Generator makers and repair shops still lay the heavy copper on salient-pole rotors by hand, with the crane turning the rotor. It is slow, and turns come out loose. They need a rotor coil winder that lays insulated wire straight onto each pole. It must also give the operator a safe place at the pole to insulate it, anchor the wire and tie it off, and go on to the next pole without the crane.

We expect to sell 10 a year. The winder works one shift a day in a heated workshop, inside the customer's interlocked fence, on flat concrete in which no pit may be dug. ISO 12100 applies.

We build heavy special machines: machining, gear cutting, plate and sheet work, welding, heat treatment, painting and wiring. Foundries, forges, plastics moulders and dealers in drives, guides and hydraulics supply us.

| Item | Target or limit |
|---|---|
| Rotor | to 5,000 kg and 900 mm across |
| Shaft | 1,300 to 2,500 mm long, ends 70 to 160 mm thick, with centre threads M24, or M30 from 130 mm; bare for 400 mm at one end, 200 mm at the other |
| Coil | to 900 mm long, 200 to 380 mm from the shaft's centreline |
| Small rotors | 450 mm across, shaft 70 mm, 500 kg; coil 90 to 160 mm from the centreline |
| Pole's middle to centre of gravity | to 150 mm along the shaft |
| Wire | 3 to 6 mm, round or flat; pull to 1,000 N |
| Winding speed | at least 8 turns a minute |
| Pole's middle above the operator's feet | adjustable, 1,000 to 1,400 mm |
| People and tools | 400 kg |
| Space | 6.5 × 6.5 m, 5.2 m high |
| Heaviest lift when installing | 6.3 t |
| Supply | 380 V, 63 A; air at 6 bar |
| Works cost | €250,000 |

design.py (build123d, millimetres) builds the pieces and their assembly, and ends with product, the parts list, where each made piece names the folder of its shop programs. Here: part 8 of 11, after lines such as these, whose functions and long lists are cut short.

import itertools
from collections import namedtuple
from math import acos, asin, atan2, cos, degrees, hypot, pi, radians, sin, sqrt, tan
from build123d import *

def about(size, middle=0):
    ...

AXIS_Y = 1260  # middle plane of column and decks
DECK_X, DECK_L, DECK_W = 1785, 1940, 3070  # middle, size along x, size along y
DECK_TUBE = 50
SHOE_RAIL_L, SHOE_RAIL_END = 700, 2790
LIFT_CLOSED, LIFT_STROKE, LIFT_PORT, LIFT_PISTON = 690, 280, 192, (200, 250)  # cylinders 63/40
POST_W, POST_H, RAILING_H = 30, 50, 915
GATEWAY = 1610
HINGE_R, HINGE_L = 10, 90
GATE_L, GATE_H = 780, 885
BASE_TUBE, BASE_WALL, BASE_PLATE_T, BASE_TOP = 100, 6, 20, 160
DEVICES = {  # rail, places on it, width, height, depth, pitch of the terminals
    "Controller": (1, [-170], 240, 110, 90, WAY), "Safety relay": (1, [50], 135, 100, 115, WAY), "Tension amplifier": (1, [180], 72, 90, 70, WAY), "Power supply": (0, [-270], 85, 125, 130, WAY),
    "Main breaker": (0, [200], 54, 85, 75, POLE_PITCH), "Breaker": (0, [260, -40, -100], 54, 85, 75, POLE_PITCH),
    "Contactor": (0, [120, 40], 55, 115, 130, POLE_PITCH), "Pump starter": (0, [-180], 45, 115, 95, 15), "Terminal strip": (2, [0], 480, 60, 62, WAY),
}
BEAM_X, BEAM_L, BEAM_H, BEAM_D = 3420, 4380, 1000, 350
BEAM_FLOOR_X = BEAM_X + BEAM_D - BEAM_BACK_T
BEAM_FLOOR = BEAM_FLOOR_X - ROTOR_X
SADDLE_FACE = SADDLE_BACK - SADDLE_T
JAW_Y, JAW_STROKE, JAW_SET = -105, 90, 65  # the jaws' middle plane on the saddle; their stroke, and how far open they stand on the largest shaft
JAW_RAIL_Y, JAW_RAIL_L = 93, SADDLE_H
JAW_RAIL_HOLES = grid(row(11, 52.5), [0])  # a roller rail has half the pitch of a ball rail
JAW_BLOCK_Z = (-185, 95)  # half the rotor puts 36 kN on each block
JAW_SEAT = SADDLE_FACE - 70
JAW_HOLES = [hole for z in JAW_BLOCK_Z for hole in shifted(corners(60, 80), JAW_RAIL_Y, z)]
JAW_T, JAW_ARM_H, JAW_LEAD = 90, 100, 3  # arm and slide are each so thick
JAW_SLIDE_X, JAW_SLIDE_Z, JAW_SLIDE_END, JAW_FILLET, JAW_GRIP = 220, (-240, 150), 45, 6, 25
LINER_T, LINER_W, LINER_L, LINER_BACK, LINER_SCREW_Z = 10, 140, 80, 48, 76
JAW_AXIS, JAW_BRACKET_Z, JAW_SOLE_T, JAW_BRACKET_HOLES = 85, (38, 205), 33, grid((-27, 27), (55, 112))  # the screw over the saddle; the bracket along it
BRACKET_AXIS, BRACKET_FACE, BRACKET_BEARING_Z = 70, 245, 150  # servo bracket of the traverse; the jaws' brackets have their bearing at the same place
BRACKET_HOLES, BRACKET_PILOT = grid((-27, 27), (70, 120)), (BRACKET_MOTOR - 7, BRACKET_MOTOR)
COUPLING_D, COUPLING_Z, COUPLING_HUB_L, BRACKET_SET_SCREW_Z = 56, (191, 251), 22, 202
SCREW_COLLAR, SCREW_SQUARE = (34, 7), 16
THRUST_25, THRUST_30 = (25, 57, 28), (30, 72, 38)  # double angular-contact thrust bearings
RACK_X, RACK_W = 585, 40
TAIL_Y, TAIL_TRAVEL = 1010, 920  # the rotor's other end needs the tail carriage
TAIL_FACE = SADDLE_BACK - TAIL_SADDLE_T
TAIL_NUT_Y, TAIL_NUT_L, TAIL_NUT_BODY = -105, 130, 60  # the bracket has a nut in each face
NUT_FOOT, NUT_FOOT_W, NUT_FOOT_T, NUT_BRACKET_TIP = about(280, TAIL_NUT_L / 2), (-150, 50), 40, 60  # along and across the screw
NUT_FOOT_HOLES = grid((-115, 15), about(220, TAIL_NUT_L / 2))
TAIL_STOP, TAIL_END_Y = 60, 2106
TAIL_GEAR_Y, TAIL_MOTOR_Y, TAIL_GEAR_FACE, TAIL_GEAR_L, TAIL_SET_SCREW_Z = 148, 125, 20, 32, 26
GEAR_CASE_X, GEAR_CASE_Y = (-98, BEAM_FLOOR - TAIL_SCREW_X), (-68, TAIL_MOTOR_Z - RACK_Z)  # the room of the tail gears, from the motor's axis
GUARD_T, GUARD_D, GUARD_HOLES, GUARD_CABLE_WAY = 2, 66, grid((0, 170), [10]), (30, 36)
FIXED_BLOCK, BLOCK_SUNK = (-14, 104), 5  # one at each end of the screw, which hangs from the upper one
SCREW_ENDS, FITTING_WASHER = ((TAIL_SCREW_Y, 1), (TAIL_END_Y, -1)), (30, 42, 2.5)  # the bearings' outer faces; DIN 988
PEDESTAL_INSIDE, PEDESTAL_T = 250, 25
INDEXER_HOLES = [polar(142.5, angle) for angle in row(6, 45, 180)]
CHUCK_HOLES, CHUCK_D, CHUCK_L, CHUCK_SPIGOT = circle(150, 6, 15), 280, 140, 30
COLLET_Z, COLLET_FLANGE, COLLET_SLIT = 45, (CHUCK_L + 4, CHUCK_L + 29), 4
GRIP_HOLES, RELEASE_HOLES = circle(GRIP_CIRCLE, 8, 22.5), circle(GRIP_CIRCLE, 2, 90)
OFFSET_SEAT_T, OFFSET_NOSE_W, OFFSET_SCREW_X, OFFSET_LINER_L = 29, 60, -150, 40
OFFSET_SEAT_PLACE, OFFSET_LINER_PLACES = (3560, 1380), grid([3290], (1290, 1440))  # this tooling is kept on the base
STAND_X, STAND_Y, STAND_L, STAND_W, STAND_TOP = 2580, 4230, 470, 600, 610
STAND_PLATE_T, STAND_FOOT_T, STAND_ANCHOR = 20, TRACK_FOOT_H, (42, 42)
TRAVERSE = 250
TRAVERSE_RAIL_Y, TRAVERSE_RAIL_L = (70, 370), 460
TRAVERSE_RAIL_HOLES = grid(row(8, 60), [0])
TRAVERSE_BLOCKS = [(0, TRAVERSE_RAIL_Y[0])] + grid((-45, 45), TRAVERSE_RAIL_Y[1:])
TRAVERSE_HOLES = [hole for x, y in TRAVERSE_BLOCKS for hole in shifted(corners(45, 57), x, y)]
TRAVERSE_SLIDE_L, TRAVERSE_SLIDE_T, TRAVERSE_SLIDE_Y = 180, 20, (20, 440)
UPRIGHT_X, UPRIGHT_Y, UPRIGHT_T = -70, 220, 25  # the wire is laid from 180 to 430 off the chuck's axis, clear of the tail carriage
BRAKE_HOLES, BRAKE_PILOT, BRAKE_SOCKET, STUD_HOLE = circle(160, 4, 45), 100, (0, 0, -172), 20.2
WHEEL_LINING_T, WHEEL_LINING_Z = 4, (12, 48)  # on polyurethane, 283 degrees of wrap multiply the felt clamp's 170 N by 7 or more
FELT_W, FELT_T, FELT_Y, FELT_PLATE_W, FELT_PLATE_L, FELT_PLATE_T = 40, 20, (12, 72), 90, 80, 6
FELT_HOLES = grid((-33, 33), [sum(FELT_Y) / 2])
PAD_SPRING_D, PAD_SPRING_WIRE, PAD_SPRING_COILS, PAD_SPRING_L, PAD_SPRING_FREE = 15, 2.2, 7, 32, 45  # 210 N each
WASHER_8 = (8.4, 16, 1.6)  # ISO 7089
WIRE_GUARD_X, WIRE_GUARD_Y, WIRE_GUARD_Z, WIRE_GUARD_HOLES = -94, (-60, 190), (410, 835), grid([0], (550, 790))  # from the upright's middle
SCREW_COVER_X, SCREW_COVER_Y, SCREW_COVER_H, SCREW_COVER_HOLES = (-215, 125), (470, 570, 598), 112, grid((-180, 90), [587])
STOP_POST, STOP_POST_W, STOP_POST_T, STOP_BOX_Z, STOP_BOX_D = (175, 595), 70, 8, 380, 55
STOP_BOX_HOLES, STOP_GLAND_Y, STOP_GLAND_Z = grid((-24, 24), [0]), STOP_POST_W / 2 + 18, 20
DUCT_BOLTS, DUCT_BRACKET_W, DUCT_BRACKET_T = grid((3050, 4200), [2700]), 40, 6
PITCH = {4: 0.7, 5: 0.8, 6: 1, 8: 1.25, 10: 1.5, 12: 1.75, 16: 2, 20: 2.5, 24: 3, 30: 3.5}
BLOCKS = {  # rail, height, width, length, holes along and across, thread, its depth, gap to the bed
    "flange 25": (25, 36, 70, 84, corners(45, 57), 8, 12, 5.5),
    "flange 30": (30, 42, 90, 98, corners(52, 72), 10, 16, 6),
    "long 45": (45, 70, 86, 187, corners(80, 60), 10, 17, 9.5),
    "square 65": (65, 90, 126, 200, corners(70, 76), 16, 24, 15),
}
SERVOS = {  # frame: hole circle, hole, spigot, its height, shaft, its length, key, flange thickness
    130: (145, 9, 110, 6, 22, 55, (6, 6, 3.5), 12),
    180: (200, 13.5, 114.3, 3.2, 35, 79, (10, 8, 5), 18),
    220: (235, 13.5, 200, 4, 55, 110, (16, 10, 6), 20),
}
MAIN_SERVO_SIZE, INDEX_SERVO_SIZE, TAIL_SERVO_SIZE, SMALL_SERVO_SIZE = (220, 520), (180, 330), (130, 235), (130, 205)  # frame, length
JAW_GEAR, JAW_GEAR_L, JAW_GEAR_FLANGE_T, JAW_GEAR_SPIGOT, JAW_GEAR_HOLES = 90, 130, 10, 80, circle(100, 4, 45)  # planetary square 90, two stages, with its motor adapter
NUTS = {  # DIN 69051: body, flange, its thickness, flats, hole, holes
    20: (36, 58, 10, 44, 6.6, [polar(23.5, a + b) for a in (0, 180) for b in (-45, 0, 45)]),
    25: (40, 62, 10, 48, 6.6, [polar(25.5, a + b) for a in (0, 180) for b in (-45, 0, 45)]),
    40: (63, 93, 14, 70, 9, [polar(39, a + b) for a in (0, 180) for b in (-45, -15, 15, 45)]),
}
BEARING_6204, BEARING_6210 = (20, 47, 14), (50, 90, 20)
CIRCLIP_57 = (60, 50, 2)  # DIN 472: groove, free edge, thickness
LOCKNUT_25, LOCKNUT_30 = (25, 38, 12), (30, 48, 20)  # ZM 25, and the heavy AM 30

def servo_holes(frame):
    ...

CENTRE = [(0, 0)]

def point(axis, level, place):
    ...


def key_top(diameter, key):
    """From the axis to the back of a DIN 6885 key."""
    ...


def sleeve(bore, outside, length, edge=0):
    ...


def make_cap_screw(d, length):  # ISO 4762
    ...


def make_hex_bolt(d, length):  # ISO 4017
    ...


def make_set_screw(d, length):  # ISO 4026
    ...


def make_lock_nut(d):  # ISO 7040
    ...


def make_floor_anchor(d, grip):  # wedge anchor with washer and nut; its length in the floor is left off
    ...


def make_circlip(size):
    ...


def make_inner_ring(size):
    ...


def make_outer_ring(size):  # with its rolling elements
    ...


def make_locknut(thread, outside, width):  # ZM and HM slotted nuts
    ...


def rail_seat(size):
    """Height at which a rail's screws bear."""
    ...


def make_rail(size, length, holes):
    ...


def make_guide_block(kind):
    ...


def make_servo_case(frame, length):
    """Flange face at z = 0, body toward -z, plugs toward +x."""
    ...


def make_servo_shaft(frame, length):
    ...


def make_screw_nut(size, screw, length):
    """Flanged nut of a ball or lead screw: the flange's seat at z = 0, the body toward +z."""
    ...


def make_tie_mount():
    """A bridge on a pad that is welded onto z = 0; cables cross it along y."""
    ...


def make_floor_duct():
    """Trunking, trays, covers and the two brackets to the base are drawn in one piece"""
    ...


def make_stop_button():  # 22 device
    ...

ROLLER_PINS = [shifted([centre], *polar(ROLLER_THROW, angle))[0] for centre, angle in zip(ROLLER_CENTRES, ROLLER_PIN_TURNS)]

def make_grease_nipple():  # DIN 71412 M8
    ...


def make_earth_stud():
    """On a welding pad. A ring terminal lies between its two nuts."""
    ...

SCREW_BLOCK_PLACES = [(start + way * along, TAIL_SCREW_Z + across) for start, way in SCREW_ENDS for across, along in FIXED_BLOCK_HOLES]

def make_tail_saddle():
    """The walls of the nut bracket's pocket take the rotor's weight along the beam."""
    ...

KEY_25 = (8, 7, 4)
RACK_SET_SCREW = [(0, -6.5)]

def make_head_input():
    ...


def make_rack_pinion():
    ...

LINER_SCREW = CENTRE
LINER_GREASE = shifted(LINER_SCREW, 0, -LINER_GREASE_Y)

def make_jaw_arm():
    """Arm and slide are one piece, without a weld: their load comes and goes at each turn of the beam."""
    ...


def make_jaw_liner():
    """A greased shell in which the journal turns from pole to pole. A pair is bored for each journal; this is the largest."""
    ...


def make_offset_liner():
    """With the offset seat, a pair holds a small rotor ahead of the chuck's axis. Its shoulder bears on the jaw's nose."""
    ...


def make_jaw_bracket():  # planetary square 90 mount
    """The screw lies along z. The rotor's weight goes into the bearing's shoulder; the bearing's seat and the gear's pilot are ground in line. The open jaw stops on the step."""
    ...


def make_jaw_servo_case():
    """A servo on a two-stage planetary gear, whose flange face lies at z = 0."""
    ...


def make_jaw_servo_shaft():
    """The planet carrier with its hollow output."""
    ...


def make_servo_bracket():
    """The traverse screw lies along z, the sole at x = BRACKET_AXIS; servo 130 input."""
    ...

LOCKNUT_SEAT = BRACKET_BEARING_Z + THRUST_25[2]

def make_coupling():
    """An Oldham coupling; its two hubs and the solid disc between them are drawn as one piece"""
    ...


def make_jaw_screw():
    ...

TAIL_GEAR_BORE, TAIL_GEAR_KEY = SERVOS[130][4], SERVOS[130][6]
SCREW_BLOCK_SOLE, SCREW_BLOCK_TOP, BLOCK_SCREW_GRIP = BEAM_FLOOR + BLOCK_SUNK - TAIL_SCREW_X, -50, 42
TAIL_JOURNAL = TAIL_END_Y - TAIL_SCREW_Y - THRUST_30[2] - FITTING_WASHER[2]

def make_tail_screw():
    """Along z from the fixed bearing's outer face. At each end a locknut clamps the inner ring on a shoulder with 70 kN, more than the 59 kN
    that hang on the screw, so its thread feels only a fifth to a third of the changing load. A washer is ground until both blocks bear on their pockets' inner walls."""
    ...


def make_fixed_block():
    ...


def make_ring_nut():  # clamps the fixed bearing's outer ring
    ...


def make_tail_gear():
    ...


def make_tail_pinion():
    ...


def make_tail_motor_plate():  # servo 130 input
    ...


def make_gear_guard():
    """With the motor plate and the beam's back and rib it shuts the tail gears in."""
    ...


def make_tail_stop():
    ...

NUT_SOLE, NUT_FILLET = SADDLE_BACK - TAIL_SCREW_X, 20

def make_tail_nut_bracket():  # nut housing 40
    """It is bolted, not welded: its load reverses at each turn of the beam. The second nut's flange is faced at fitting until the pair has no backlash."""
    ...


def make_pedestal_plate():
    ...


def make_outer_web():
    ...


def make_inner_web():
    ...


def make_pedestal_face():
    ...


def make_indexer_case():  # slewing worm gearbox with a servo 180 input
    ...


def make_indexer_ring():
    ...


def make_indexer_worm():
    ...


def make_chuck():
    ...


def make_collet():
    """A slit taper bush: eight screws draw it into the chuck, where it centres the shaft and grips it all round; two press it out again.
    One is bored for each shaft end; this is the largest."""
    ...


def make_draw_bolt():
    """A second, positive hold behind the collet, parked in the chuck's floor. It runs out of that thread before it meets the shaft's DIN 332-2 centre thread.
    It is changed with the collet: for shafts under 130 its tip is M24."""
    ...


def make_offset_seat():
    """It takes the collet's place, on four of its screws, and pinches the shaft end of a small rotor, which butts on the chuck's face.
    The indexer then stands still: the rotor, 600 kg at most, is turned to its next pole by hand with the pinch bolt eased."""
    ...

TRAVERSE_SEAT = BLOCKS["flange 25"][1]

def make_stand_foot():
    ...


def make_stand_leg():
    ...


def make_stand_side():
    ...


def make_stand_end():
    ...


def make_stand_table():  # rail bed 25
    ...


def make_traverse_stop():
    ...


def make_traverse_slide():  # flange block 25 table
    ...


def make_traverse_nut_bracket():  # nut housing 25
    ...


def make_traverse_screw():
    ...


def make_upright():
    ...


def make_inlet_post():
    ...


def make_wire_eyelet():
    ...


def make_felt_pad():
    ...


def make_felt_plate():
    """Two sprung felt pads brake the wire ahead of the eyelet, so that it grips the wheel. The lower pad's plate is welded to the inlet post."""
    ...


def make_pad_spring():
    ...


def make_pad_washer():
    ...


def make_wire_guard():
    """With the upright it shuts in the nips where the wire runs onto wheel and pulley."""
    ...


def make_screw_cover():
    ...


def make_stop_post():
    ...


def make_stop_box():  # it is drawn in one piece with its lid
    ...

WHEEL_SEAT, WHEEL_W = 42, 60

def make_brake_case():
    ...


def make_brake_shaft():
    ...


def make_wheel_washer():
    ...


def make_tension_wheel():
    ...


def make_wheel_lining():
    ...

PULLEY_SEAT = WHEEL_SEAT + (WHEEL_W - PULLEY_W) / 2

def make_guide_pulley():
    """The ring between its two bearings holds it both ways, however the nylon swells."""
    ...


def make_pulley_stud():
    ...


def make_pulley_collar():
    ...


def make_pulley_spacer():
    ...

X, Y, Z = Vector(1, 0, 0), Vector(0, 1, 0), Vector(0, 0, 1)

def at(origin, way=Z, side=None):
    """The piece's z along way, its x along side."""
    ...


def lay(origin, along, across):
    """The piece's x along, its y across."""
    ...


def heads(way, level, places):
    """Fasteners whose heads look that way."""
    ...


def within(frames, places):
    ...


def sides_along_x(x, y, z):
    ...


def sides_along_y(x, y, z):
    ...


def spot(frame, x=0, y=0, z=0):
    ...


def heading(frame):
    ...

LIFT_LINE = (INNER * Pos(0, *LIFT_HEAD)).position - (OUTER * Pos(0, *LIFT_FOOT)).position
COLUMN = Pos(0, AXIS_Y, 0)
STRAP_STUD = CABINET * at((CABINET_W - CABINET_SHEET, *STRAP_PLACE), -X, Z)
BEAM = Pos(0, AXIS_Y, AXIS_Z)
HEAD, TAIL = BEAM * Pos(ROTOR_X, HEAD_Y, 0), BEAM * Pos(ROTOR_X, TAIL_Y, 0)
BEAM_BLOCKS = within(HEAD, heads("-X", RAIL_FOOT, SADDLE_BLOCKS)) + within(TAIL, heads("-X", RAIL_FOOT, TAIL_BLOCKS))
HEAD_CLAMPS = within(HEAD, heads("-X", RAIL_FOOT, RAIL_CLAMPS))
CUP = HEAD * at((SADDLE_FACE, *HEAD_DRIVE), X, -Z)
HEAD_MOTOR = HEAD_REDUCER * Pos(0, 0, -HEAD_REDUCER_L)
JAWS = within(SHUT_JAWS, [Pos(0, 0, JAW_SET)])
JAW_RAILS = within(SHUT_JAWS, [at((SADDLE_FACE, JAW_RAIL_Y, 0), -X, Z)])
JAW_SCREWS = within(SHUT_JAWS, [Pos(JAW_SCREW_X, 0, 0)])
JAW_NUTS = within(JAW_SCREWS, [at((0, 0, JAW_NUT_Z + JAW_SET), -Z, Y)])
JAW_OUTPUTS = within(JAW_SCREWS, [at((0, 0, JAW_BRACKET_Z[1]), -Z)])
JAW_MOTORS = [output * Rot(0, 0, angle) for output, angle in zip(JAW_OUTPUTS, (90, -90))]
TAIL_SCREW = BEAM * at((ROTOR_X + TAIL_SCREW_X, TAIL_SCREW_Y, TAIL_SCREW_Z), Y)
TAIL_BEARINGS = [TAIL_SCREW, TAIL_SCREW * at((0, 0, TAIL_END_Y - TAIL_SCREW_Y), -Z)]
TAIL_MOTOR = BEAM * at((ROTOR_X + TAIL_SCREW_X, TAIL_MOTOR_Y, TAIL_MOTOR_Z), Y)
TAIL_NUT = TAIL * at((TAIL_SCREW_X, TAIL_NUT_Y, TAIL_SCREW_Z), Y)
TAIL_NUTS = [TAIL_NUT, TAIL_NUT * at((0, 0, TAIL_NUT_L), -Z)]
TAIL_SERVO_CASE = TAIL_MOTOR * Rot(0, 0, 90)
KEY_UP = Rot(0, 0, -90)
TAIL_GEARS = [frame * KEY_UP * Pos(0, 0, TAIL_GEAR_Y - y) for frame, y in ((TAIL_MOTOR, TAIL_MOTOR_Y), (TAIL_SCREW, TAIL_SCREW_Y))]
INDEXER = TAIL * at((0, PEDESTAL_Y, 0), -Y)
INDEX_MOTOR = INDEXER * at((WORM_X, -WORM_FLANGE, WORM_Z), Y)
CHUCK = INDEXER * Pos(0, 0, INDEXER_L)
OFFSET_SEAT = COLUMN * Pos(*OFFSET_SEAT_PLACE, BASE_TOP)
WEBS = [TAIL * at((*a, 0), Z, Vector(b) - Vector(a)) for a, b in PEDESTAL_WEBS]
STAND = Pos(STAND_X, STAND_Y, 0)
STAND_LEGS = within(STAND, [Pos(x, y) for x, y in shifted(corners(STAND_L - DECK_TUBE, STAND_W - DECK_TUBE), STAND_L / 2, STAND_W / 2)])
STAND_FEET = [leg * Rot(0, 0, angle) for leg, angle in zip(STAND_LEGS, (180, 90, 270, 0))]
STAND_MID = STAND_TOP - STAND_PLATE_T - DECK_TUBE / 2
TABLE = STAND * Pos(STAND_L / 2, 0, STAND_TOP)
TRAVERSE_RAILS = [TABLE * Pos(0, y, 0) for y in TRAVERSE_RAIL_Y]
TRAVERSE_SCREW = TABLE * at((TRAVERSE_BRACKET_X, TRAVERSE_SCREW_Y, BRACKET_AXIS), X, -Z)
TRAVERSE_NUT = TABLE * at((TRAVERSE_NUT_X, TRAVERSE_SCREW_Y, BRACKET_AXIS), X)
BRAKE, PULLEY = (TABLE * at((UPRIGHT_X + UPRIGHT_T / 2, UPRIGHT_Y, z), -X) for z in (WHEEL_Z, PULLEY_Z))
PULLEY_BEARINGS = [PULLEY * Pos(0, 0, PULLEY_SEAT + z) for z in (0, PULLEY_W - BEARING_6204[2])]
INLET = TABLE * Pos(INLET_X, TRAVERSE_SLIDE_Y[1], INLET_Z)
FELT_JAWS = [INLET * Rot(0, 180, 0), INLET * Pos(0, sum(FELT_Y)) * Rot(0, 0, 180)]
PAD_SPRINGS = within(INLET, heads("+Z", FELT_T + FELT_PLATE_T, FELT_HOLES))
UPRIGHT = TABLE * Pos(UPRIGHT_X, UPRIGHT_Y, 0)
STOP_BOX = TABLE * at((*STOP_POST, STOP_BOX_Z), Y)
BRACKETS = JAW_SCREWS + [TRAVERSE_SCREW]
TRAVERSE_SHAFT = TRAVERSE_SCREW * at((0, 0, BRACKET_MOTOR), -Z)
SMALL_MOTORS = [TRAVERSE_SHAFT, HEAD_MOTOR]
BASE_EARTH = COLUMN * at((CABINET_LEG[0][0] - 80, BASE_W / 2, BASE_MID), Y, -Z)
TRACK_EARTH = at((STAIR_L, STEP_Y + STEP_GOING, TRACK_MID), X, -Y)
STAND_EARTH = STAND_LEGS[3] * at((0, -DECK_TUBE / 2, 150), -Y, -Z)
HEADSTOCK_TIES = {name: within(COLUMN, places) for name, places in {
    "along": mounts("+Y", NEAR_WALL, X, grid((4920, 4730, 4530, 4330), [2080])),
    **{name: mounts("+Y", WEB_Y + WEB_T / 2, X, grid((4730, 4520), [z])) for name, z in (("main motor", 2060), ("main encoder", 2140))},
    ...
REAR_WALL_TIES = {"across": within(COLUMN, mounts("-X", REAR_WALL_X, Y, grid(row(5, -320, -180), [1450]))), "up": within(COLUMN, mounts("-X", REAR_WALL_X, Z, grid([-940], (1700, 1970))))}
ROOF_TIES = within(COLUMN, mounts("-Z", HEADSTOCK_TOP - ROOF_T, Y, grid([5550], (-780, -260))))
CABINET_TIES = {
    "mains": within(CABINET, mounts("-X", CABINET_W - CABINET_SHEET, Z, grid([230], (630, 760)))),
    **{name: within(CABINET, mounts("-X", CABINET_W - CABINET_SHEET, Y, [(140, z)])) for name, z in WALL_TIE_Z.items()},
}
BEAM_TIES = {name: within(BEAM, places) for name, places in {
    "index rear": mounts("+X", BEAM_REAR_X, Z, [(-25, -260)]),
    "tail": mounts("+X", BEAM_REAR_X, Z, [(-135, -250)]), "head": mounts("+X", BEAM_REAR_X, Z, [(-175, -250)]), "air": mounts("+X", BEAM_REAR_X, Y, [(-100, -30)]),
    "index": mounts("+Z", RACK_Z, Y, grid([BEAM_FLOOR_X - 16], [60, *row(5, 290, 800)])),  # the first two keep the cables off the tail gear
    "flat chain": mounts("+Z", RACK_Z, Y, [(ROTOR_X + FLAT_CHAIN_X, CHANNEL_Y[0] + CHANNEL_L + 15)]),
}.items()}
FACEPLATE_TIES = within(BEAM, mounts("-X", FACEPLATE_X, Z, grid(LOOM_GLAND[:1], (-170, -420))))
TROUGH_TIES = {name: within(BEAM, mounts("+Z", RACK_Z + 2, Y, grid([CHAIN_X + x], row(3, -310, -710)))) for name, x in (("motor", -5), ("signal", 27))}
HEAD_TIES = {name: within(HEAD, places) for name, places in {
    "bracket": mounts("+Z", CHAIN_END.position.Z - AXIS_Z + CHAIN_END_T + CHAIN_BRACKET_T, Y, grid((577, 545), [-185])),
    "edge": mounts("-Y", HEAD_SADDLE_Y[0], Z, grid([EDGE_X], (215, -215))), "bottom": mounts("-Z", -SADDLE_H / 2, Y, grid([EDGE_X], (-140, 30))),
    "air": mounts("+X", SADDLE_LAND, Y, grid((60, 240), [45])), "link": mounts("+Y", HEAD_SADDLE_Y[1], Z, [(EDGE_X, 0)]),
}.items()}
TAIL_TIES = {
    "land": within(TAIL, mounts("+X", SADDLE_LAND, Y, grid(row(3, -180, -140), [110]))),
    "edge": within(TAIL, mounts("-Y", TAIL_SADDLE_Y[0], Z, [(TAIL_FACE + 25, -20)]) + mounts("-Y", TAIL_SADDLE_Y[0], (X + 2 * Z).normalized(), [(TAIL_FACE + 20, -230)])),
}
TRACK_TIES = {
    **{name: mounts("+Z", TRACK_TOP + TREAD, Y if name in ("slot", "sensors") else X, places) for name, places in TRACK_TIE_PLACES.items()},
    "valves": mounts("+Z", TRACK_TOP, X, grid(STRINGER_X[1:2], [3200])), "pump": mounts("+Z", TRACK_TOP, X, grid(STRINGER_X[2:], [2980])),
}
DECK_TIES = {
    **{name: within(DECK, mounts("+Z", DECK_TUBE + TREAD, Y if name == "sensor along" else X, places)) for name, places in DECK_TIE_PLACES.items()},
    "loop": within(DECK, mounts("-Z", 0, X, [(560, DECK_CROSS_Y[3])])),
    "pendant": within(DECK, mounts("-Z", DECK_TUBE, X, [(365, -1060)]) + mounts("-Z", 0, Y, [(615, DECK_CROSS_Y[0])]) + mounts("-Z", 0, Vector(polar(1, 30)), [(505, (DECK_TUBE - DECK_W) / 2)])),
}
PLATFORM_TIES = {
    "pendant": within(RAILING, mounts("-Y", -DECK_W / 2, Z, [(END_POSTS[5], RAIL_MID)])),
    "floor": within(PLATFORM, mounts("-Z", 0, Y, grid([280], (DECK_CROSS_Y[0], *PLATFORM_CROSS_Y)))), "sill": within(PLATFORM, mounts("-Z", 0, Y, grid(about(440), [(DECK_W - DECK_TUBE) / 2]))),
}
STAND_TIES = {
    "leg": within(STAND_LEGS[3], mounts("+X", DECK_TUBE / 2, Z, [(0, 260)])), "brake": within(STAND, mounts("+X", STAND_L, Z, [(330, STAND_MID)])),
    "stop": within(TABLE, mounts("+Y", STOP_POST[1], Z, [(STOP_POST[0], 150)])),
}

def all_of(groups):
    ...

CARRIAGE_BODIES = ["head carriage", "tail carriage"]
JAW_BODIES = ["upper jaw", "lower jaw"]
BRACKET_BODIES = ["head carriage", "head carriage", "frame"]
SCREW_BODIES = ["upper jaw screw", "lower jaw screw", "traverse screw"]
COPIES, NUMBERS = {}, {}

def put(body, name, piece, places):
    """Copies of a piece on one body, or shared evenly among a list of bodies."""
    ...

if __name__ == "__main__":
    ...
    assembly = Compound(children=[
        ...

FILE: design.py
        *put("rack pinion", "Rack pinion", make_rack_pinion(), CUP * Pos(0, 0, RACK_X - SADDLE_FACE)),  # Rack pinion
        *put("rack pinion", "Hub set screw", make_set_screw(6, 8), within(CUP * Pos(0, 0, RACK_X - SADDLE_FACE), heads("+X", key_top(25, KEY_25) + 8, RACK_SET_SCREW))),  # Hub set screw
        *put("head motor", "Head input", make_head_input(), HEAD_MOTOR),  # Head input
        *put("head carriage", "Jaw rail", make_rail(45, JAW_RAIL_L, JAW_RAIL_HOLES), JAW_RAILS),  # Jaw rail
        *put("head carriage", "Jaw rail screw", make_cap_screw(12, 40), within(JAW_RAILS, heads("+Z", rail_seat(45), JAW_RAIL_HOLES))),  # Main servo screw
        *put(JAW_BODIES, "Jaw block", make_guide_block("long 45"), within(JAW_RAILS, [Pos(z + JAW_SET, 0, 0) for z in JAW_BLOCK_Z])),  # Jaw block
        *put(JAW_BODIES, "Jaw arm", make_jaw_arm(), JAWS),  # Jaw arm
        *put(JAW_BODIES, "Jaw liner", make_jaw_liner(), JAWS),  # Jaw liner
        *put(JAW_BODIES, "Liner screw", make_cap_screw(8, 45), within(JAWS, heads("+Z", LINER_SCREW_Z, LINER_SCREW))),  # Rack screw
        *put(JAW_BODIES, "Grease nipple", make_grease_nipple(), within(JAWS, heads("+Z", JAW_ARM_H, LINER_GREASE))),  # Grease nipple
        *put(JAW_BODIES, "Jaw slide screw", make_cap_screw(10, 40), within(JAWS, heads("-X", JAW_SEAT - JAW_GRIP, JAW_HOLES))),  # Brake screw
        *put(JAW_BODIES, "Jaw nut", make_screw_nut(20, 24, 30), JAW_NUTS),  # Jaw nut
        *put(JAW_BODIES, "Nut flange screw", make_cap_screw(6, 20), within(JAW_NUTS, heads("-Z", -NUTS[20][2], NUTS[20][5]))),  # Shoe rail screw
        *put(SCREW_BODIES[:2], "Jaw screw", make_jaw_screw(), JAW_SCREWS),  # Jaw screw
        *put("head carriage", "Jaw bracket", make_jaw_bracket(), JAW_SCREWS),  # Jaw bracket
        *put("head carriage", "Bracket screw", make_cap_screw(12, 35), within(JAW_SCREWS, heads("-X", JAW_AXIS - 20, JAW_BRACKET_HOLES))),  # Bracket screw
        *put("frame", "Servo bracket", make_servo_bracket(), TRAVERSE_SCREW),  # Servo bracket
        *put("frame", "Bracket screw", make_cap_screw(12, 35), within(TRAVERSE_SCREW, heads("-X", BRACKET_AXIS - 20, BRACKET_HOLES))),  # Bracket screw

        *put(BRACKET_BODIES, "Thrust bearing outer", make_outer_ring(THRUST_25), within(BRACKETS, [Pos(0, 0, BRACKET_BEARING_Z)])),  # Thrust bearing outer
        *put(SCREW_BODIES, "Thrust bearing inner", make_inner_ring(THRUST_25), within(BRACKETS, [Pos(0, 0, BRACKET_BEARING_Z)])),  # Thrust bearing inner
        *put(SCREW_BODIES, "Thrust locknut", make_locknut(*LOCKNUT_25), within(BRACKETS, heads("+Z", LOCKNUT_SEAT, CENTRE))),  # Thrust locknut
        *put(BRACKET_BODIES, "Thrust circlip", make_circlip(CIRCLIP_57), within(BRACKETS, heads("-Z", BRACKET_BEARING_Z, CENTRE))),  # Thrust circlip
        *put("traverse screw", "Coupling", make_coupling(), TRAVERSE_SCREW),  # Coupling
        *put("traverse screw", "Socket set screw", make_set_screw(6, 16), within(TRAVERSE_SCREW, heads("-X", -SCREW_SQUARE / 2 - 16, [(0, BRACKET_SET_SCREW_Z)]))),  # Socket set screw
        *put("head carriage", "Jaw servo case", make_jaw_servo_case(), JAW_MOTORS),  # Jaw servo case
        *put(SCREW_BODIES[:2], "Jaw servo shaft", make_jaw_servo_shaft(), JAW_OUTPUTS),  # Jaw servo shaft
        *put("head carriage", "Jaw servo screw", make_cap_screw(6, 20), within(JAW_MOTORS, heads("-Z", -JAW_GEAR_FLANGE_T, JAW_GEAR_HOLES))),  # Shoe rail screw
        *put(["frame", "head carriage"], "Small servo case", make_servo_case(*SMALL_SERVO_SIZE), SMALL_MOTORS),  # Small servo case
        *put(["traverse screw", "head motor"], "Small servo shaft", make_servo_shaft(*SMALL_SERVO_SIZE), [TRAVERSE_SHAFT, HEAD_MOTOR]),  # Small servo shaft
        *put(["frame", "head carriage", "beam"], "Servo screw", make_cap_screw(8, 25), within(SMALL_MOTORS + [TAIL_MOTOR], heads("-Z", -SERVOS[130][7], servo_holes(130)))),  # Track rail screw
        *put("beam", "Tail motor plate", make_tail_motor_plate(), TAIL_MOTOR),  # Tail motor plate
        *put("beam", "Gear guard", make_gear_guard(), TAIL_MOTOR),  # Gear guard
        *put("beam", "Guard screw", make_cap_screw(6, 12), within(TAIL_MOTOR, heads("-X", GEAR_CASE_X[0] - GUARD_T, GUARD_HOLES))),  # Guard screw
        *put("beam", "Tail servo case", make_servo_case(*TAIL_SERVO_SIZE), TAIL_SERVO_CASE),  # Tail servo case
        *put("tail motor", "Tail servo shaft", make_servo_shaft(*TAIL_SERVO_SIZE), TAIL_MOTOR * KEY_UP),  # Tail servo shaft
        *put("tail motor", "Tail pinion", make_tail_pinion(), TAIL_GEARS[0]),  # Tail pinion
        *put("tail screw", "Tail gear", make_tail_gear(), TAIL_GEARS[1]),  # Tail gear
        *put(["tail motor", "tail screw"], "Hub set screw", make_set_screw(6, 8), within(TAIL_GEARS, heads("+X", key_top(TAIL_GEAR_BORE, TAIL_GEAR_KEY) + 8, [(0, TAIL_SET_SCREW_Z)]))),  # Hub set screw
        *put("tail screw", "Tail screw", make_tail_screw(), TAIL_SCREW * KEY_UP),  # Tail screw
        *put("tail screw", "Tail locknut", make_locknut(*LOCKNUT_30), within(TAIL_BEARINGS, [Rot(180, 0, 0)])),  # Tail locknut
        *put("tail screw", "Fixed bearing inner", make_inner_ring(THRUST_30), TAIL_BEARINGS),  # Fixed bearing inner
        *put("beam", "Fixed bearing outer", make_outer_ring(THRUST_30), TAIL_BEARINGS),  # Fixed bearing outer
        *put("beam", "Fixed block", make_fixed_block(), TAIL_BEARINGS),  # Fixed block
        *put("beam", "Ring nut", make_ring_nut(), TAIL_BEARINGS),  # Ring nut
        *put("tail screw", "Fitting washer", sleeve(*FITTING_WASHER), TAIL_SCREW * Pos(0, 0, TAIL_JOURNAL)),  # Fitting washer
        *put("beam", "Block screw", make_cap_screw(12, 65), within(BEAM, heads("-X", BEAM_FLOOR_X + BLOCK_SUNK - BLOCK_SCREW_GRIP, SCREW_BLOCK_PLACES))),  # Block screw
        *put("beam", "Tail stop", make_tail_stop(), [TAIL * Pos(BEAM_FLOOR, TAIL_NUT_Y + y, 40) for y in (0, TAIL_NUT_L + TAIL_TRAVEL + TAIL_STOP)]),  # Tail stop
        *put("tail carriage", "Tail saddle", make_tail_saddle(), TAIL * Pos(TAIL_FACE, 0, 0)),  # Tail saddle
        *put("tail carriage", "Tail nut bracket", make_tail_nut_bracket(), TAIL_NUT),  # Tail nut bracket
        *put("tail carriage", "Nut bracket screw", make_cap_screw(20, 70), within(TAIL_NUT, heads("+X", NUT_SOLE + NUT_FOOT_T, NUT_FOOT_HOLES))),  # Nut bracket screw
        *put("tail carriage", "Tail nut", make_screw_nut(40, 40, TAIL_NUT_BODY), TAIL_NUTS),  # Tail nut
        *put("tail carriage", "Tail nut screw", make_cap_screw(8, 30), within(TAIL_NUTS, heads("-Z", -NUTS[40][2], NUTS[40][5]))),  # Traverse slide screw
        *put("tail carriage", "Pedestal plate", make_pedestal_plate(), [TAIL * Pos(0, 0, z) for z in about(PEDESTAL_INSIDE + PEDESTAL_T)]),  # Pedestal plate
        *put("tail carriage", "Outer web", make_outer_web(), WEBS[0]),  # Outer web
        *put("tail carriage", "Inner web", make_inner_web(), WEBS[1]),  # Inner web
        *put("tail carriage", "Pedestal face", make_pedestal_face(), INDEXER),  # Pedestal face
        *put("tail carriage", "Indexer case", make_indexer_case(), INDEXER),  # Indexer case
        *put("tail carriage", "Indexer screw", make_cap_screw(12, 65), within(INDEXER, heads("+Z", 40, INDEXER_HOLES))),  # Block screw
        *put("tail carriage", "Index servo case", make_servo_case(*INDEX_SERVO_SIZE), INDEX_MOTOR),  # Index servo case
        *put("tail carriage", "Index servo screw", make_cap_screw(12, 35), within(INDEX_MOTOR, heads("-Z", -SERVOS[180][7], servo_holes(180)))),  # Bracket screw
        *put("index motor", "Index servo shaft", make_servo_shaft(*INDEX_SERVO_SIZE), INDEX_MOTOR),  # Index servo shaft
        *put("index motor", "Indexer worm", make_indexer_worm(), INDEX_MOTOR),  # Indexer worm
        *put("chuck", "Indexer ring", make_indexer_ring(), INDEXER),  # Indexer ring
        *put("chuck", "Chuck", make_chuck(), CHUCK),  # Chuck
        *put("chuck", "Chuck screw", make_cap_screw(16, 40), within(CHUCK, heads("+Z", 13, CHUCK_HOLES))),  # Chuck screw
        *put("chuck", "Collet", make_collet(), CHUCK),  # Collet
        *put("chuck", "Grip screw", make_hex_bolt(12, 50), within(CHUCK, heads("+Z", COLLET_FLANGE[1], GRIP_HOLES))),  # Grip screw
        *put("chuck", "Draw bolt", make_draw_bolt(), CHUCK),  # Draw bolt
        *put("frame", "Offset seat", make_offset_seat(), OFFSET_SEAT),  # Offset seat
        *put("frame", "Pinch bolt", make_hex_bolt(12, 50), within(OFFSET_SEAT, heads("+Y", OFFSET_NOSE_W / 2, [(OFFSET_SCREW_X, OFFSET_SEAT_T / 2)]))),  # Grip screw
        *put("frame", "Offset liner", make_offset_liner(), [COLUMN * lay((*place, BASE_TOP + OFFSET_LINER_L / 2), X, Z) for place in OFFSET_LINER_PLACES]),  # Offset liner
        *put("frame", "Stand foot", make_stand_foot(), STAND_FEET),  # Stand foot
        *put("frame", "Anchor bolt", make_floor_anchor(12, STAND_FOOT_T), within(STAND_FEET, heads("+Z", 0, [STAND_ANCHOR]))),  # Anchor bolt
        *put("frame", "Stand leg", make_stand_leg(), within(STAND_LEGS, [lay((-DECK_TUBE / 2, 0, STAND_FOOT_T), Z, X)])),  # Stand leg
        *put("frame", "Stand side", make_stand_side(), within(STAND, sides_along_x((0, STAND_L), (0, STAND_W), STAND_MID))),  # Stand side
        *put("frame", "Stand end", make_stand_end(), within(STAND, sides_along_y((0, STAND_L), (0, STAND_W), STAND_MID))),  # Stand end
        *put("frame", "Stand table", make_stand_table(), TABLE),  # Stand table
        *put("frame", "Traverse stop", make_traverse_stop(), [TABLE * Pos(x, UPRIGHT_Y, 0) for x in about(TRAVERSE + TRAVERSE_SLIDE_L + 15)]),  # Traverse stop
        *put("frame", "Traverse rail", make_rail(25, TRAVERSE_RAIL_L, TRAVERSE_RAIL_HOLES), TRAVERSE_RAILS),  # Traverse rail
        *put("frame", "Traverse rail screw", make_cap_screw(6, 25), within(TRAVERSE_RAILS, heads("+Z", rail_seat(25), TRAVERSE_RAIL_HOLES))),  # Traverse rail screw
        *put("traverse screw", "Traverse screw", make_traverse_screw(), TRAVERSE_SCREW),  # Traverse screw
        *put("traverse", "Traverse block", make_guide_block("flange 25"), within(TABLE, heads("+Z", 0, TRAVERSE_BLOCKS))),  # Traverse block
        *put("traverse", "Traverse slide", make_traverse_slide(), TABLE * Pos(0, 0, TRAVERSE_SEAT)),  # Traverse slide
        *put("traverse", "Traverse slide screw", make_cap_screw(8, 30), within(TABLE, heads("+Z", TRAVERSE_SEAT + TRAVERSE_SLIDE_T, TRAVERSE_HOLES))),  # Traverse slide screw
        *put("traverse", "Traverse nut bracket", make_traverse_nut_bracket(), TRAVERSE_NUT),  # Traverse nut bracket
        *put("traverse", "Traverse nut", make_screw_nut(25, 25, 30), TRAVERSE_NUT),  # Traverse nut
        *put("traverse", "Nut flange screw", make_cap_screw(6, 20), within(TRAVERSE_NUT, heads("-Z", -NUTS[25][2], NUTS[25][5]))),  # Shoe rail screw
        *put("traverse", "Upright", make_upright(), UPRIGHT),  # Upright
        *put("traverse", "Inlet post", make_inlet_post(), INLET),  # Inlet post
        *put("traverse", "Wire eyelet", make_wire_eyelet(), INLET * at((0, 0, 0), Y)),  # Wire eyelet
        *put("traverse", "Brake case", make_brake_case(), BRAKE),  # Brake case
        *put("traverse", "Brake screw", make_cap_screw(10, 40), within(BRAKE, heads("+Z", UPRIGHT_T, BRAKE_HOLES))),  # Brake screw
        *put("tension wheel", "Brake shaft", make_brake_shaft(), BRAKE),  # Brake shaft
        *put("tension wheel", "Tension wheel", make_tension_wheel(), BRAKE * Pos(0, 0, WHEEL_SEAT)),  # Tension wheel
        *put("tension wheel", "Wheel washer", make_wheel_washer(), BRAKE * Pos(0, 0, WHEEL_SEAT + WHEEL_W)),  # Wheel washer
        *put("tension wheel", "Wheel bolt", make_hex_bolt(12, 25), BRAKE * Pos(0, 0, WHEEL_SEAT + WHEEL_W + 6)),  # Cabinet bolt
        *put("traverse", "Pulley stud", make_pulley_stud(), PULLEY),  # Pulley stud
        *put("traverse", "Pulley nut", make_lock_nut(20), PULLEY * Rot(180, 0, 0)),  # Pulley nut
        *put("traverse", "Pulley collar", make_pulley_collar(), PULLEY * Pos(0, 0, UPRIGHT_T)),  # Pulley collar
        *put("traverse", "Pulley spacer", make_pulley_spacer(), PULLEY * Pos(0, 0, PULLEY_SEAT + BEARING_6204[2])),  # Pulley spacer
        *put("traverse", "Pulley bearing inner", make_inner_ring(BEARING_6204), PULLEY_BEARINGS),  # Pulley bearing inner
        *put("guide pulley", "Pulley bearing outer", make_outer_ring(BEARING_6204), PULLEY_BEARINGS),  # Pulley bearing outer
        *put("guide pulley", "Guide pulley", make_guide_pulley(), PULLEY * Pos(0, 0, PULLEY_SEAT)),  # Guide pulley
        *put("tension wheel", "Wheel lining", make_wheel_lining(), BRAKE * Pos(0, 0, WHEEL_SEAT + WHEEL_LINING_Z[0])),  # Wheel lining
        *put("traverse", "Felt pad", make_felt_pad(), FELT_JAWS),  # Felt pad
        *put("traverse", "Felt plate", make_felt_plate(), FELT_JAWS),  # Felt plate
        *put("traverse", "Pad spring", make_pad_spring(), PAD_SPRINGS),  # Pad spring
        *put("traverse", "Pad washer", make_pad_washer(), within(PAD_SPRINGS, [Pos(0, 0, PAD_SPRING_L)])),  # Pad washer
        *put("traverse", "Pad screw", make_cap_screw(8, 100), within(PAD_SPRINGS, [Pos(0, 0, PAD_SPRING_L + WASHER_8[2])])),  # Pad screw
        *put("traverse", "Pad nut", make_lock_nut(8), within(INLET, heads("-Z", -FELT_T - FELT_PLATE_T, FELT_HOLES))),  # Pole nut
        *put("traverse", "Wire guard", make_wire_guard(), UPRIGHT),  # Wire guard
        *put("traverse", "Stand guard screw", make_cap_screw(6, 12), within(UPRIGHT, heads("+Y", WIRE_GUARD_Y[1] + GUARD_T, WIRE_GUARD_HOLES))),  # Guard screw
        *put("frame", "Screw cover", make_screw_cover(), TABLE),  # Screw cover
        *put("frame", "Stand guard screw", make_cap_screw(6, 12), within(TABLE, heads("+Z", GUARD_T, SCREW_COVER_HOLES))),  # Guard screw
        *put("frame", "Stop post", make_stop_post(), TABLE * Pos(*STOP_POST)),  # Stop post
        *put("frame", "Stop box", make_stop_box(), STOP_BOX),  # Stop box
        *put("frame", "Stop box screw", make_cap_screw(4, 16), within(STOP_BOX, heads("-Z", -STOP_POST_T, STOP_BOX_HOLES))),  # Isolator screw
        *put("frame", "Stop button", make_stop_button(), STOP_BOX * Pos(0, 0, STOP_BOX_D)),  # Stop button
        *put("frame", "Earth stud", make_earth_stud(), [BASE_EARTH, TRACK_EARTH, STAND_EARTH]),  # Earth stud
        *put("frame", "Strap stud", make_earth_stud(), STRAP_STUD),  # Earth stud
        *put("frame", "Floor duct", make_floor_duct(), Pos(0, 0, 0)),  # Floor duct
        *put("frame", "Duct bolt", make_hex_bolt(12, 25), heads("+Z", BASE_TOP + DUCT_BRACKET_T, DUCT_BOLTS)),  # Cabinet bolt
        *put("frame", "Rear wall tie", make_tie_mount(), all_of(REAR_WALL_TIES)),  # Tie mount
        *put("frame", "Headstock tie", make_tie_mount(), all_of(HEADSTOCK_TIES)),  # Tie mount
        *put("frame", "Roof tie", make_tie_mount(), ROOF_TIES),  # Tie mount
        *put("frame", "Cabinet tie", make_tie_mount(), all_of(CABINET_TIES)),  # Tie mount
        *put("beam", "Faceplate tie", make_tie_mount(), FACEPLATE_TIES),  # Tie mount
        *put("beam", "Beam tie", make_tie_mount(), all_of(BEAM_TIES)),  # Tie mount
        *put("beam", "Trough tie", make_tie_mount(), all_of(TROUGH_TIES)),  # Tie mount
        *put("head carriage", "Head tie", make_tie_mount(), all_of(HEAD_TIES)),  # Tie mount
        *put("tail carriage", "Tail tie", make_tie_mount(), all_of(TAIL_TIES)),  # Tie mount
        *put("frame", "Track tie", make_tie_mount(), all_of(TRACK_TIES)),  # Tie mount
        *put("deck", "Deck tie", make_tie_mount(), all_of(DECK_TIES)),  # Tie mount
        *put("platform", "Platform tie", make_tie_mount(), all_of(PLATFORM_TIES)),  # Tie mount
        *put("frame", "Stand tie", make_tie_mount(), all_of(STAND_TIES)),  # Tie mount
    ])

    def every(name, *bodies):
        """The names of a piece's copies; only those on the bodies named."""
        return [copy for copy, body, _ in COPIES[name] if not bodies or body in bodies]

    def one(name, body):
        return every(name, body)[0]

    def made(material, finish, names, **more):
        return {name: {"folder": name.lower().replace(" ", "_"), "material": material, "finish": finish, **more} for name in names.split(", ")}

    def bought(name, sold_as, finish="steel", grams=None, **more):
        return {name: {"bought": sold_as, "finish": finish, **({"grams": grams} if grams else {}), **more}}

    def standard(sold_as, names, finish="blackened steel"):
        return {name: {"bought": sold_as, "finish": finish} for name in names.split(", ")}

    def thread(d, span, places=CENTRE, axis="Z", male=False, pitch=None):
        return [{"male": male, "d": d, "pitch": pitch or PITCH[d], "from": point(axis, span[0], place), "to": point(axis, span[1], place)} for place in places]

    def block_threads(kind):
        _, height, _, _, holes, d, depth, _ = BLOCKS[kind]
        return thread(d, (height, height - depth), holes)

    def joined(how, first, others):
        """A join wherever a copy of the first piece meets a copy of one of the others in its body."""
        found = []
        for other in others.split(", "):
            ours, theirs = ([(copy, body, shape, shape.bounding_box(optimal=False)) for copy, body, shape in COPIES[name]] for name in (first, other))
            for copy, body, shape, box in ours:
                for mate, mate_body, mate_shape, mate_box in theirs:
                    if body == mate_body and max(*(box.min - mate_box.max), *(mate_box.min - box.max)) < 1 and shape.distance_to(mate_shape) < 0.6:
                        found.append([copy, mate, how])
        return found

    def come(copies, *moves):
        """One step of the order; the moves lead from the copies' place outward."""
        way = {"from": list(moves[0].normalized()), "travel": round(moves[0].length)} if len(moves) == 1 else {"path": [list(move) for move in moves]} if moves else {}
        return [{"put": copies, **way}]

    def each(names, *moves, on=()):
        return [step for name in names.split(", ") for step in come(every(name, *([on] if isinstance(on, str) else on)), *moves)]

    def drive_in(name, travel, on=(), only=None):
        """Copies that each go in along their own z, from that far out."""
        ways = {}
        for copy, _, shape in COPIES[name]:
            if copy in (only or every(name, *([on] if isinstance(on, str) else on))):
                ways.setdefault(tuple(heading(shape.location)), []).append(copy)
        return [step for way, copies in ways.items() for step in come(copies, Vector(way) * travel)]

    def aside(name, steps, *moves):
        return [{"group": name, "steps": steps}] + come(["@" + name], *moves)

    def hinge(name, on, moves, frame, **more):
        return {"name": name, "type": "hinge", "on": on, "moves": moves, "at": spot(frame), "axis": heading(frame), **more}

    def slide(name, on, moves, frame, travel, **more):
        return {"name": name, "type": "slide", "on": on, "moves": moves, "at": spot(frame), "axis": heading(frame), "range": [round(v, 2) for v in travel], **more}

    def stops(joint, travel, first, last=None):
        return [{"joint": joint, "at": round(end, 2), "between": pair} for end, pair in zip(travel, (first, last or first))]

    BLUE, YELLOW, BLACK, BEIGE = "#0a8fd2 paint", "#f7b900 paint", "#2e2c28 paint", "#b3a897 paint"
    S235, S355, C45, CRMO, DC01 = "mild steel S235", "structural steel S355", "steel C45", "alloy steel 42CrMo4", "steel DC01"
    TRACK_GUIDE, SHOE_GUIDE, BEAM_GUIDE = "linear guide 30 x 2700, flange blocks", "linear guide 25, cut to length, flange block", "linear guide 65 x 4280, square blocks"
    JAW_GUIDE, TRAVERSE_GUIDE = "roller guide 45 x 560, long square blocks, 116 kN dynamic and 231 kN static each", "linear guide 25 x 460, flange blocks"
    POWER_PACK = "hydraulic power pack 380 V 1.5 kW: gear pump 5 l/min, 160 bar, 6 l tank, two relief valves, pilot checks, four 24 V solenoids, lowering throttle and hand lowering valve"
    SLIDE_CYLINDER, LIFT_CYLINDER = "hydraulic cylinder 50/28 x 800, double-acting, with bushed eyes and end switches", "hydraulic cylinder 63/40 x 280, single-acting, with split bushed eyes and hose-burst valve"
    MAIN_GEARBOX, HEAD_GEARBOX, INDEX_GEARBOX = "planetary gearbox 30:1, 3000 N m running, 4800 N m at starts and stops", "planetary gearbox 120, 64:1, 260 N m", "slewing worm gearbox 9 in, 61:1, self-locking"
    MAIN_SERVO, INDEX_SERVO = "servo motor 380 V 15 kW, 95 N m at 1500 rpm, with brake and absolute encoder", "servo motor 380 V 5.5 kW, 35 N m at 1500 rpm, with absolute encoder"
    TAIL_SERVO, SMALL_SERVO = "servo motor 380 V 1.8 kW, 11.5 N m at 1500 rpm, with brake and absolute encoder", "servo motor 380 V 1 kW, 4.8 N m at 2000 rpm, with brake and absolute encoder"
    JAW_SERVO = "servo gear motor 380 V 1 kW: frame 80, 3.2 N m at 3000 rpm, absolute encoder, on a planetary square 90, 25:1, with hollow keyed output 19, 75 N m at 120 rpm"
    TAIL_LEAD_SCREW, TRAVERSE_BALL_SCREW, JAW_LEAD_SCREW = "lead screw Tr40x7, two flanged bronze nuts", "ball screw 25 x 5, flanged nut", "lead screw Tr24x3, flanged bronze nut"
    LOCK_CYLINDER, QUARTER_TURN = "compact air cylinder 63 x 50, with two reed switches", "quarter-turn latch with 5 mm double-bit key insert, ramped tongue and friction spring"
    RACK_SET, BUTT_HINGE, GATE_BOLT = "rack and pinion set, module 4, 32 teeth", "weld-on butt hinge 90", "weld-on barrel bolt 14 with friction spring"
    SLIP_RINGS, POWDER_BRAKE = "through-bore slip ring, 20 x 380 V 10 A, 36 signal rings and one air passage, two heavy-duty sockets, screened rotor leads", "magnetic powder brake 200 N m, 24 V 72 W"
    JUNCTION_BOX = "terminal box 400 x 110 x 100, IP65, with 46 push-in terminals 380 V 24 A and twelve EMC cable glands M12 to M40"
    RAIL_DEVICES = ", ".join(DEVICES)
    LOCKNUT_THREAD = thread(25, (LOCKNUT_SEAT + LOCKNUT_25[2], LOCKNUT_SEAT - 2), male=True, pitch=1.5)

    LIFT_RANGE = (LIFT_CLOSED - LIFT_LINE.length, LIFT_CLOSED + LIFT_STROKE - LIFT_LINE.length)
    JAW_RANGE = (-JAW_SET, JAW_STROKE - JAW_SET)
    GATE_REACH = (HINGE_R + GATE_L, HINGE_R)
    GATE_SWING = degrees(acos((POST_H + GATEWAY / 2 - HINGE_R - DECK_L / 2) / hypot(*GATE_REACH)) + atan2(GATE_REACH[1], GATE_REACH[0]))
    DOOR_SWING = 193  # until the hinges' leaves meet
    COVERED = [copy for copy, _, shape in COPIES["Beam rail screw"]
               if any(abs(shape.location.position.Y - guide.position.Y) < BLOCKS["square 65"][3] / 2 + 50 for guide in BEAM_BLOCKS + HEAD_CLAMPS)]

    def by_manhole(y=0, down=1400):
        """Out of the headstock, from so far beside the spindle."""
        return [-down * Z] + [-y * Y] * bool(y) + [1700 * X]

    def deck_frame(body):
        return come([one("Deck side", body)]) + each("Deck end", 80 * Z, on=body) + come(every("Deck side", body)[1:], 80 * Z) + each("Deck spine, Deck cross", 80 * Z, on=body)

    def deck_fittings(body, rail, shoes, up):
        return (each(rail + ", Foot block, Shoe rail screw, Foot block screw", 120 * up, on=body) + each("Shoe block", -SHOE_RAIL_L * Y, on=shoes) + each("Shoe plate, Shoe screw", 120 * up, on=shoes)
                + each("Clevis, Clevis screw", 150 * up, on=[body] + shoes))

    def screw_drive(i, bracket, screw):
        """A bracket with its bearing and screw."""
        way = Vector(heading(BRACKETS[i]))
        return (come([bracket]) + come([f"Thrust bearing outer-{i + 1}", f"Thrust bearing inner-{i + 1}"], -130 * way) + come([f"Thrust circlip-{i + 1}"], -130 * way)
                + come([screw], -200 * way) + each("Thrust locknut", 120 * way, on=SCREW_BODIES[i]))

    def roller_steps(i):
        rings = [[f"Roller bearing inner-{n}", f"Roller bearing outer-{n}"] for n in (2 * i - 1, 2 * i)]
        way_in = (-400 * Z, -300 * X)
        return (aside(f"roller {i}", come([f"Support roller-{i}"]) + come(rings[0], -40 * X) + come([f"Middle spacer-{i}"], 110 * X) + come(rings[1], 40 * X), *way_in)
                + come([f"Rear spacer-{i}"], *way_in) + come([f"Roller pin-{i}"], -300 * X)
                + [step for name in ("Roller pin washer", "Roller pin bolt") for step in come([every(name)[i - 1]], 100 * X, -400 * Z, -ROLLER_PINS[i - 1][0] * Y, 1700 * X)])

    def hinge_steps(body, way):
        return [step for leaf in every("Hinge leaf", body) for step in come([leaf, leaf.replace("leaf", "fixed")], way)]

    def pin_steps(pin, frame):
        """A pivot pin goes round its clevis and in from the inside."""
        out = frame.x_axis.direction
        return come([pin], -80 * out, (100 if frame.position.Y > AXIS_Y else -100) * Y, 400 * out)

    def gate_steps(body, frame):
        across = Vector(heading(frame * Rot(90, 0, 0))) * 80
        steps = come([one("Gate stile", body)]) + each("Gate rail", across, on=body) + come(every("Gate stile", body)[1:], across) + each("Gate bar", across, on=body)
        bolt = ["Bolt barrel-1", "Gate bolt-1"] if body == "near gate" else ["Bolt keeper-1"]
        return aside(body, steps + hinge_steps(body, across) + come(bolt, -across), 1000 * Z)

    def jaw_steps(i, body):
        way = Vector(heading(JAWS[i]))
        jaw = each("Jaw arm", on=body) + each("Jaw liner", -300 * way, on=body) + each("Jaw nut, Nut flange screw, Liner screw, Grease nipple", 200 * way, on=body)
        motor = come([f"Jaw servo case-{i + 1}", f"Jaw servo shaft-{i + 1}"], 80 * way)
        for screw, hole in zip(every("Jaw servo screw")[4 * i:], JAW_GEAR_HOLES):
            motor += come([screw], 30 * way, Vector(spot(JAW_MOTORS[i], *hole)) - JAW_MOTORS[i].position)
        return aside(body + " drive", screw_drive(i, f"Jaw bracket-{i + 1}", f"Jaw screw-{i + 1}") + motor + aside(body, jaw, -400 * way), -600 * X)

    def bracket_screws(i, body):
        """The inner pair is reached with the jaw open, the outer pair with it shut."""
        way, screws = Vector(heading(JAWS[i])), every("Bracket screw")[4 * i:4 * i + 4]
        shut = {copy: list(-JAW_SET * way) for name in COPIES for copy in every(name, body)}
        return come(screws[::2], -600 * X) + [{**come(screws[1::2], -300 * X, 50 * way, -300 * X)[0], "aside": shut}]

    def beam_guide(i):
        """The clamp is slid on between the two carriages' blocks."""
        head, tail = (every("Beam block", body)[i::2] for body in CARRIAGE_BODIES)
        return aside(f"beam guide {i + 1}", come([f"Beam rail-{i + 1}"] + head) + come([f"Rail clamp-{i + 1}"], BEAM_L / 2 * Y) + come(tail, BEAM_L / 2 * Y), -200 * X)

    def blocks_aside(steps, *shifts):
        """For these steps the carriages' loose blocks and clamps are slid out of the way."""
        slid = {copy: [0, y, 0] for body, y in zip(CARRIAGE_BODIES, shifts) for copy in every("Beam block", body) + every("Rail clamp", body)}
        return [{**step, "aside": slid} if "put" in step else step for step in steps]

    # 380 V 63 A come from the mains plug, by the isolator and the main breaker, to two contactors in series. These feed the main drive and two breakers of 16 A: one for the index drive, one for
    # the five small drives and the pump starter. A third breaker, ahead of the contactors, feeds the 24 V 20 A supply, whose five channels are fused electronically: logic and field 2 A, drives and tension 6 A, outputs 10 A.
    # Brakes and valves get 24 V only through the safety relay, at the controller's request. The three stop buttons lie in series, in two channels, and drop both contactors, all valves and every drive's torque.
    # An open gate cuts the four oil valves. With the deck less than DECK_CLEAR back the zone sensor cuts "forward" and "raise", unless a second person holds the key switch.
    # While the site's fence is open, spindle and traverse have their torque off. Screens lie on the clamps of the drives and of the terminal strip, in the plugs' shells and in the terminal box's glands.
    Stop = namedtuple("Stop", "name place way facts nets")  # an end, which has nets, or a hold
    Cable = namedtuple("Cable", "kind d colours")
    Terminal = namedtuple("Terminal", "on net place side")  # on the mounting panel; side 1 looks up

    PLUG_REACH = {"M8 4": 30, "M8 8": 30, "M12 4": 40, "M12 power 4": 46, "M23 6": 64, "M23 12": 64, "M40 6": 90, "heavy-duty 24": 60, "D-sub 9": 34, "RJ45": 22, "pluggable 3.81 5": 10, "ferrule": 5, "screw": 2, "ring M6": 11}
    DIN_47100 = "white, brown, green, yellow, grey, pink, blue, red, black, violet, grey-pink, red-blue, white-green, brown-green, white-yellow, yellow-brown, white-grey".split(", ")
    POWER_CORES, SENSOR_CORES = ["brown", "black", "grey", "green-yellow", "white 1.5 mm2", "red 1.5 mm2"], ["brown", "white", "blue", "black"]
    MAINS_CORD, PUMP_CABLE = Cable("4x16 rubber cable H07RN-F", 20.3, POWER_CORES), Cable("4x1.5 oil-resistant cable", 8, POWER_CORES)
    MAIN_SERVO_CABLE, MAIN_ENCODER_CABLE = Cable("4x10 screened servo cable with brake pair", 20.5, POWER_CORES), Cable("4x0.34 screened encoder cable", 5.7, DIN_47100)
    LIGHT_SERVO_CABLE, SERVO_CABLE, HEAVY_SERVO_CABLE = (Cable(f"4x{area} screened chain cable", d, POWER_CORES) for area, d in ((0.5, 6.2), (1.5, 8.5), (2.5, 10.1)))
    ENCODER_CABLE, BRAKE_ENCODER_CABLE = Cable("4x0.25 screened chain cable", 5.3, DIN_47100), Cable("6x0.34 screened chain cable", 6.5, DIN_47100)
    TRAILING_CABLE, FOOT_CABLE = Cable("18x0.5 PUR flex trailing cable, twisted pairs", 14, DIN_47100), Cable("2x1.5 grey rubber cable", 9, ["brown", "blue"])
    SENSOR_CABLE, SWITCH_CABLE = Cable("4x0.34 PUR chain cable", 5.2, SENSOR_CORES), Cable("3x0.34 PUR cable", 4.7, ["brown", "blue", "black"])
    GATE_LEAD, REED_LEAD, SIGNAL_PAIR = Cable("6x0.25 PUR cable", 5.6, DIN_47100), Cable("2x0.34 PUR cable", 4.5, ["brown", "blue"]), Cable("2x0.25 screened cable", 4.7, DIN_47100)
    VALVE_CABLE, BRAKE_CABLE, STOP_CABLE = Cable("2x0.75 PUR cable", 5.6, ["blue", "brown"]), Cable("2x1.5 PUR chain cable", 6.9, ["brown", "blue"]), Cable("4x0.75 PUR cable", 6.4, DIN_47100)
    PATCH_CABLE, OIL_HOSE = Cable("Cat6 patch cable", 5.5, ()), Cable("black hydraulic hose 2SC DN 8, 16x8", 16, ())
